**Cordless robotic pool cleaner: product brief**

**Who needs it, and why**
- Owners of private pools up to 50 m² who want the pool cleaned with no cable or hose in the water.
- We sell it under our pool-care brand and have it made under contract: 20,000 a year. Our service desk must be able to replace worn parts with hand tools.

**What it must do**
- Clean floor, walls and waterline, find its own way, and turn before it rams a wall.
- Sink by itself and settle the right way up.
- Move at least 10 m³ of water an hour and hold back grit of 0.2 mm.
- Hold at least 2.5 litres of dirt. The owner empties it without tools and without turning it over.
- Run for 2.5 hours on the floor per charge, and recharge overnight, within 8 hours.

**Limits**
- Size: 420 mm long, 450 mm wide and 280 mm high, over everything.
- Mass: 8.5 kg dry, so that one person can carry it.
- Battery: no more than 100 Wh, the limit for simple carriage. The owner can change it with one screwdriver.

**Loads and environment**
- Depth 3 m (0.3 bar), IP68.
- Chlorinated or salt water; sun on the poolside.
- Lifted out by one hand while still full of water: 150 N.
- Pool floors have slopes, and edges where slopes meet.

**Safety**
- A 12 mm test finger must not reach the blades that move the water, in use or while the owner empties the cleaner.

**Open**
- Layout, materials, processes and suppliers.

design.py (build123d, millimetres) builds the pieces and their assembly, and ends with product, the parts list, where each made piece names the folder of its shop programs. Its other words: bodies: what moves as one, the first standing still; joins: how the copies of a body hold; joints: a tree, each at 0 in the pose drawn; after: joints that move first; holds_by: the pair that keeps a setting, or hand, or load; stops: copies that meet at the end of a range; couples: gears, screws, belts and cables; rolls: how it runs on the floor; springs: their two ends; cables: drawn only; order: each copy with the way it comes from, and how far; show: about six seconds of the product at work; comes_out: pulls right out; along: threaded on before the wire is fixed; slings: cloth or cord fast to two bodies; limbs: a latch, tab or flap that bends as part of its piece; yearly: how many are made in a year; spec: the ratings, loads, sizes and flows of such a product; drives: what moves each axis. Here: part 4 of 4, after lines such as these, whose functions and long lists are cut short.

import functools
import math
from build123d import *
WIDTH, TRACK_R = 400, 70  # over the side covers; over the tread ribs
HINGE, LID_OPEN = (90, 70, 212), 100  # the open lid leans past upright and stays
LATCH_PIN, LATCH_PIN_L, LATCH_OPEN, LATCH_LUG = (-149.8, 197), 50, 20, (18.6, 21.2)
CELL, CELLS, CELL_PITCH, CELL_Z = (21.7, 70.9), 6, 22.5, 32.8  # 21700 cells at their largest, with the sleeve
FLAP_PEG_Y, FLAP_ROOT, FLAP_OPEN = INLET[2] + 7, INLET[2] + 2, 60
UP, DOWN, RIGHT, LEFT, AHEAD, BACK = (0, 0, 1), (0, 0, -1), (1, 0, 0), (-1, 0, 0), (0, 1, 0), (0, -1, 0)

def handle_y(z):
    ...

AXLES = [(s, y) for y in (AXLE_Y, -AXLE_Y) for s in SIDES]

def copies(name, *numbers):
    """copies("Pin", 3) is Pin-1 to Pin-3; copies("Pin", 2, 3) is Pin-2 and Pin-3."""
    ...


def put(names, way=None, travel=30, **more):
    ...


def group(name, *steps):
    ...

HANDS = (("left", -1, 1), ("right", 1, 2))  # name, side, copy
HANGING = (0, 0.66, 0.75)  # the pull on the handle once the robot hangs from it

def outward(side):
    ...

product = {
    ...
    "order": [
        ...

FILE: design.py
        group("panel", put("Panel-1"), put("Light guide-1", DOWN, 40), put("Button-1", DOWN), put("Button backer-1", DOWN), put("Charge socket-1", UP),
              put("Socket nut-1", DOWN), put("Panel board-1", DOWN),
              put(copies("Panel board screw", 2), DOWN), put("@tray", DOWN)),
        group("cap", put("Cap-1"), put("Cap seal-1", DOWN), put("Tether-1", UP, 40)),
        group("top", put("Front cover-1"), put("@panel", DOWN, 40), put(copies("Tray screw", 4), DOWN), put(copies("Hinge arm", 2), DOWN, 70),
              *(put(f"Hinge pin-{k}", outward(s), 40) for hand, s, k in HANDS), put("Lid-1", UP, 70), put(copies("Arm screw", 8), DOWN),
              put("@cap", UP, 40)),
        group("shell", put("Shell-1"), put("Sonar-1", AHEAD), put("Sonar nut-1", BACK), put("@top", UP, 120), put(copies("Cover screw", 4), DOWN),
              put("Latch spring-1", UP), put("Latch-1", BACK), put("Latch pin-1", RIGHT, 90), put("@handle", UP, 50), put(copies("Handle bolt", 2), DOWN)),
        *(group(f"{hand} brush", put(f"Brush core-{k}"), put(f"{hand.title()} sleeve-1", outward(s), 150)) for hand, s, k in HANDS),
        *(group(f"{hand} axle", put(f"Brush axle-{k}"), put(f"Brush gear-{k}", outward(s)), put(f"Shaft screw-{k + 2}", outward(s)))
          for hand, s, k in HANDS),
        *(group(f"wheel {n + 1}", put(name), put(f"Wheel bush-{n + 1}", outward(-AXLES[n][0])))
          for n, name in enumerate(copies("Drive wheel", 2) + copies("Idler", 2))),
        group("hood", put("Battery hood-1"), put(["Battery plug-1", "Relief valve-1"], UP), put(["Socket nut-3", "Gland nut-2"], DOWN, 40)),
        *(group(f"cell {k}", put(f"Cell-{k}"), put(f"Cell ring-{k}", AHEAD if k % 2 else BACK)) for k in range(1, CELLS + 1)),
        group("battery", put("Battery base-1"), *(put(f"@cell {k}", UP) for k in range(1, CELLS + 1)),
              put(copies("Cell link", CELLS - 1) + copies("Cell tab", 2), UP), put("Cell pad-1", UP), put("Protection board-1", UP), put("@hood", UP, 50)),
        put("Chassis-1"), put(copies("Insert", 6), DOWN), put([*copies("Guide strip", 2), "Skirt-1"], DOWN), put("@roller", DOWN),
        put(copies("Trim weight", 2), UP, 100), put(copies("Weight screw", 4), UP, 100), put("@drain", UP, 120), put(copies("Drain screw", 3), UP, 100),
        put("@box", UP, 120),
        *(put([f"Gear bush-{k}", f"Gear bush-{k + 2}"], outward(s)) for hand, s, k in HANDS),
        *(put(name, outward(s), 60) for hand, s, k in HANDS for name in (f"Pinion-{k}", f"Shaft screw-{k}")),
        put(copies("Foot screw", 4), DOWN),  # the pinions in their bushes have lined the box up
        put(["Panel plug-1", "Sonar plug-1"], UP), put(copies("Float", 2), UP, 60),  # until the floats go on, fingers have room round both rings
        put("@basket", UP, 120), put("@shell", UP, 170), put(copies("Shell screw", 6), DOWN, 140),
        put("Brush support-1", DOWN, 80), put("Support screw-1", DOWN),
        *(step for hand, s, k in HANDS for step in (put(f"@{hand} brush", DOWN, 90), put(f"@{hand} axle", outward(s), 200))),
        *(put(name, outward(s), 45) for n, (s, y) in enumerate(AXLES) for name in (f"@wheel {n + 1}", f"Retainer-{n + 1}", f"Axle screw-{n + 1}")),
        *(put(f"{name}-{k}", outward(s), 65) for name in ("Track", "Side cover") for hand, s, k in HANDS),
        put("@battery", DOWN, 70), put(copies("Battery screw", 6), DOWN),
    ],
    "show": [
        {"move": {"pump": 720, "inlet flap": FLAP_OPEN}, "seconds": 0.4},
        {"move": {"roll": 400, "pump": 4320}, "seconds": 2, "steady": True}, {"move": {"roll": 160, "pump": 6480}, "seconds": 1.2, "steady": True},
        {"move": {"latch": LATCH_OPEN, "inlet flap": 0}, "seconds": 0.4}, {"move": {"lid": LID_OPEN}, "seconds": 1},
        {"move": {"basket": 190}, "seconds": 1.2},
    ],
    "spec": {"size": [WIDTH, 370, None], "grams": 7500, "volts": 22.2, "watts": 40, "ip": 68, "run_hours": 2.5,
             "loads": [*({"on": "Handle-1", "newtons": 150, "way": list(way), "at": [0, handle_y(228) + 5, 228]} for way in (UP, HANGING)),
                       {"in": "Motor box-1", "bar": 0.3}]},
}
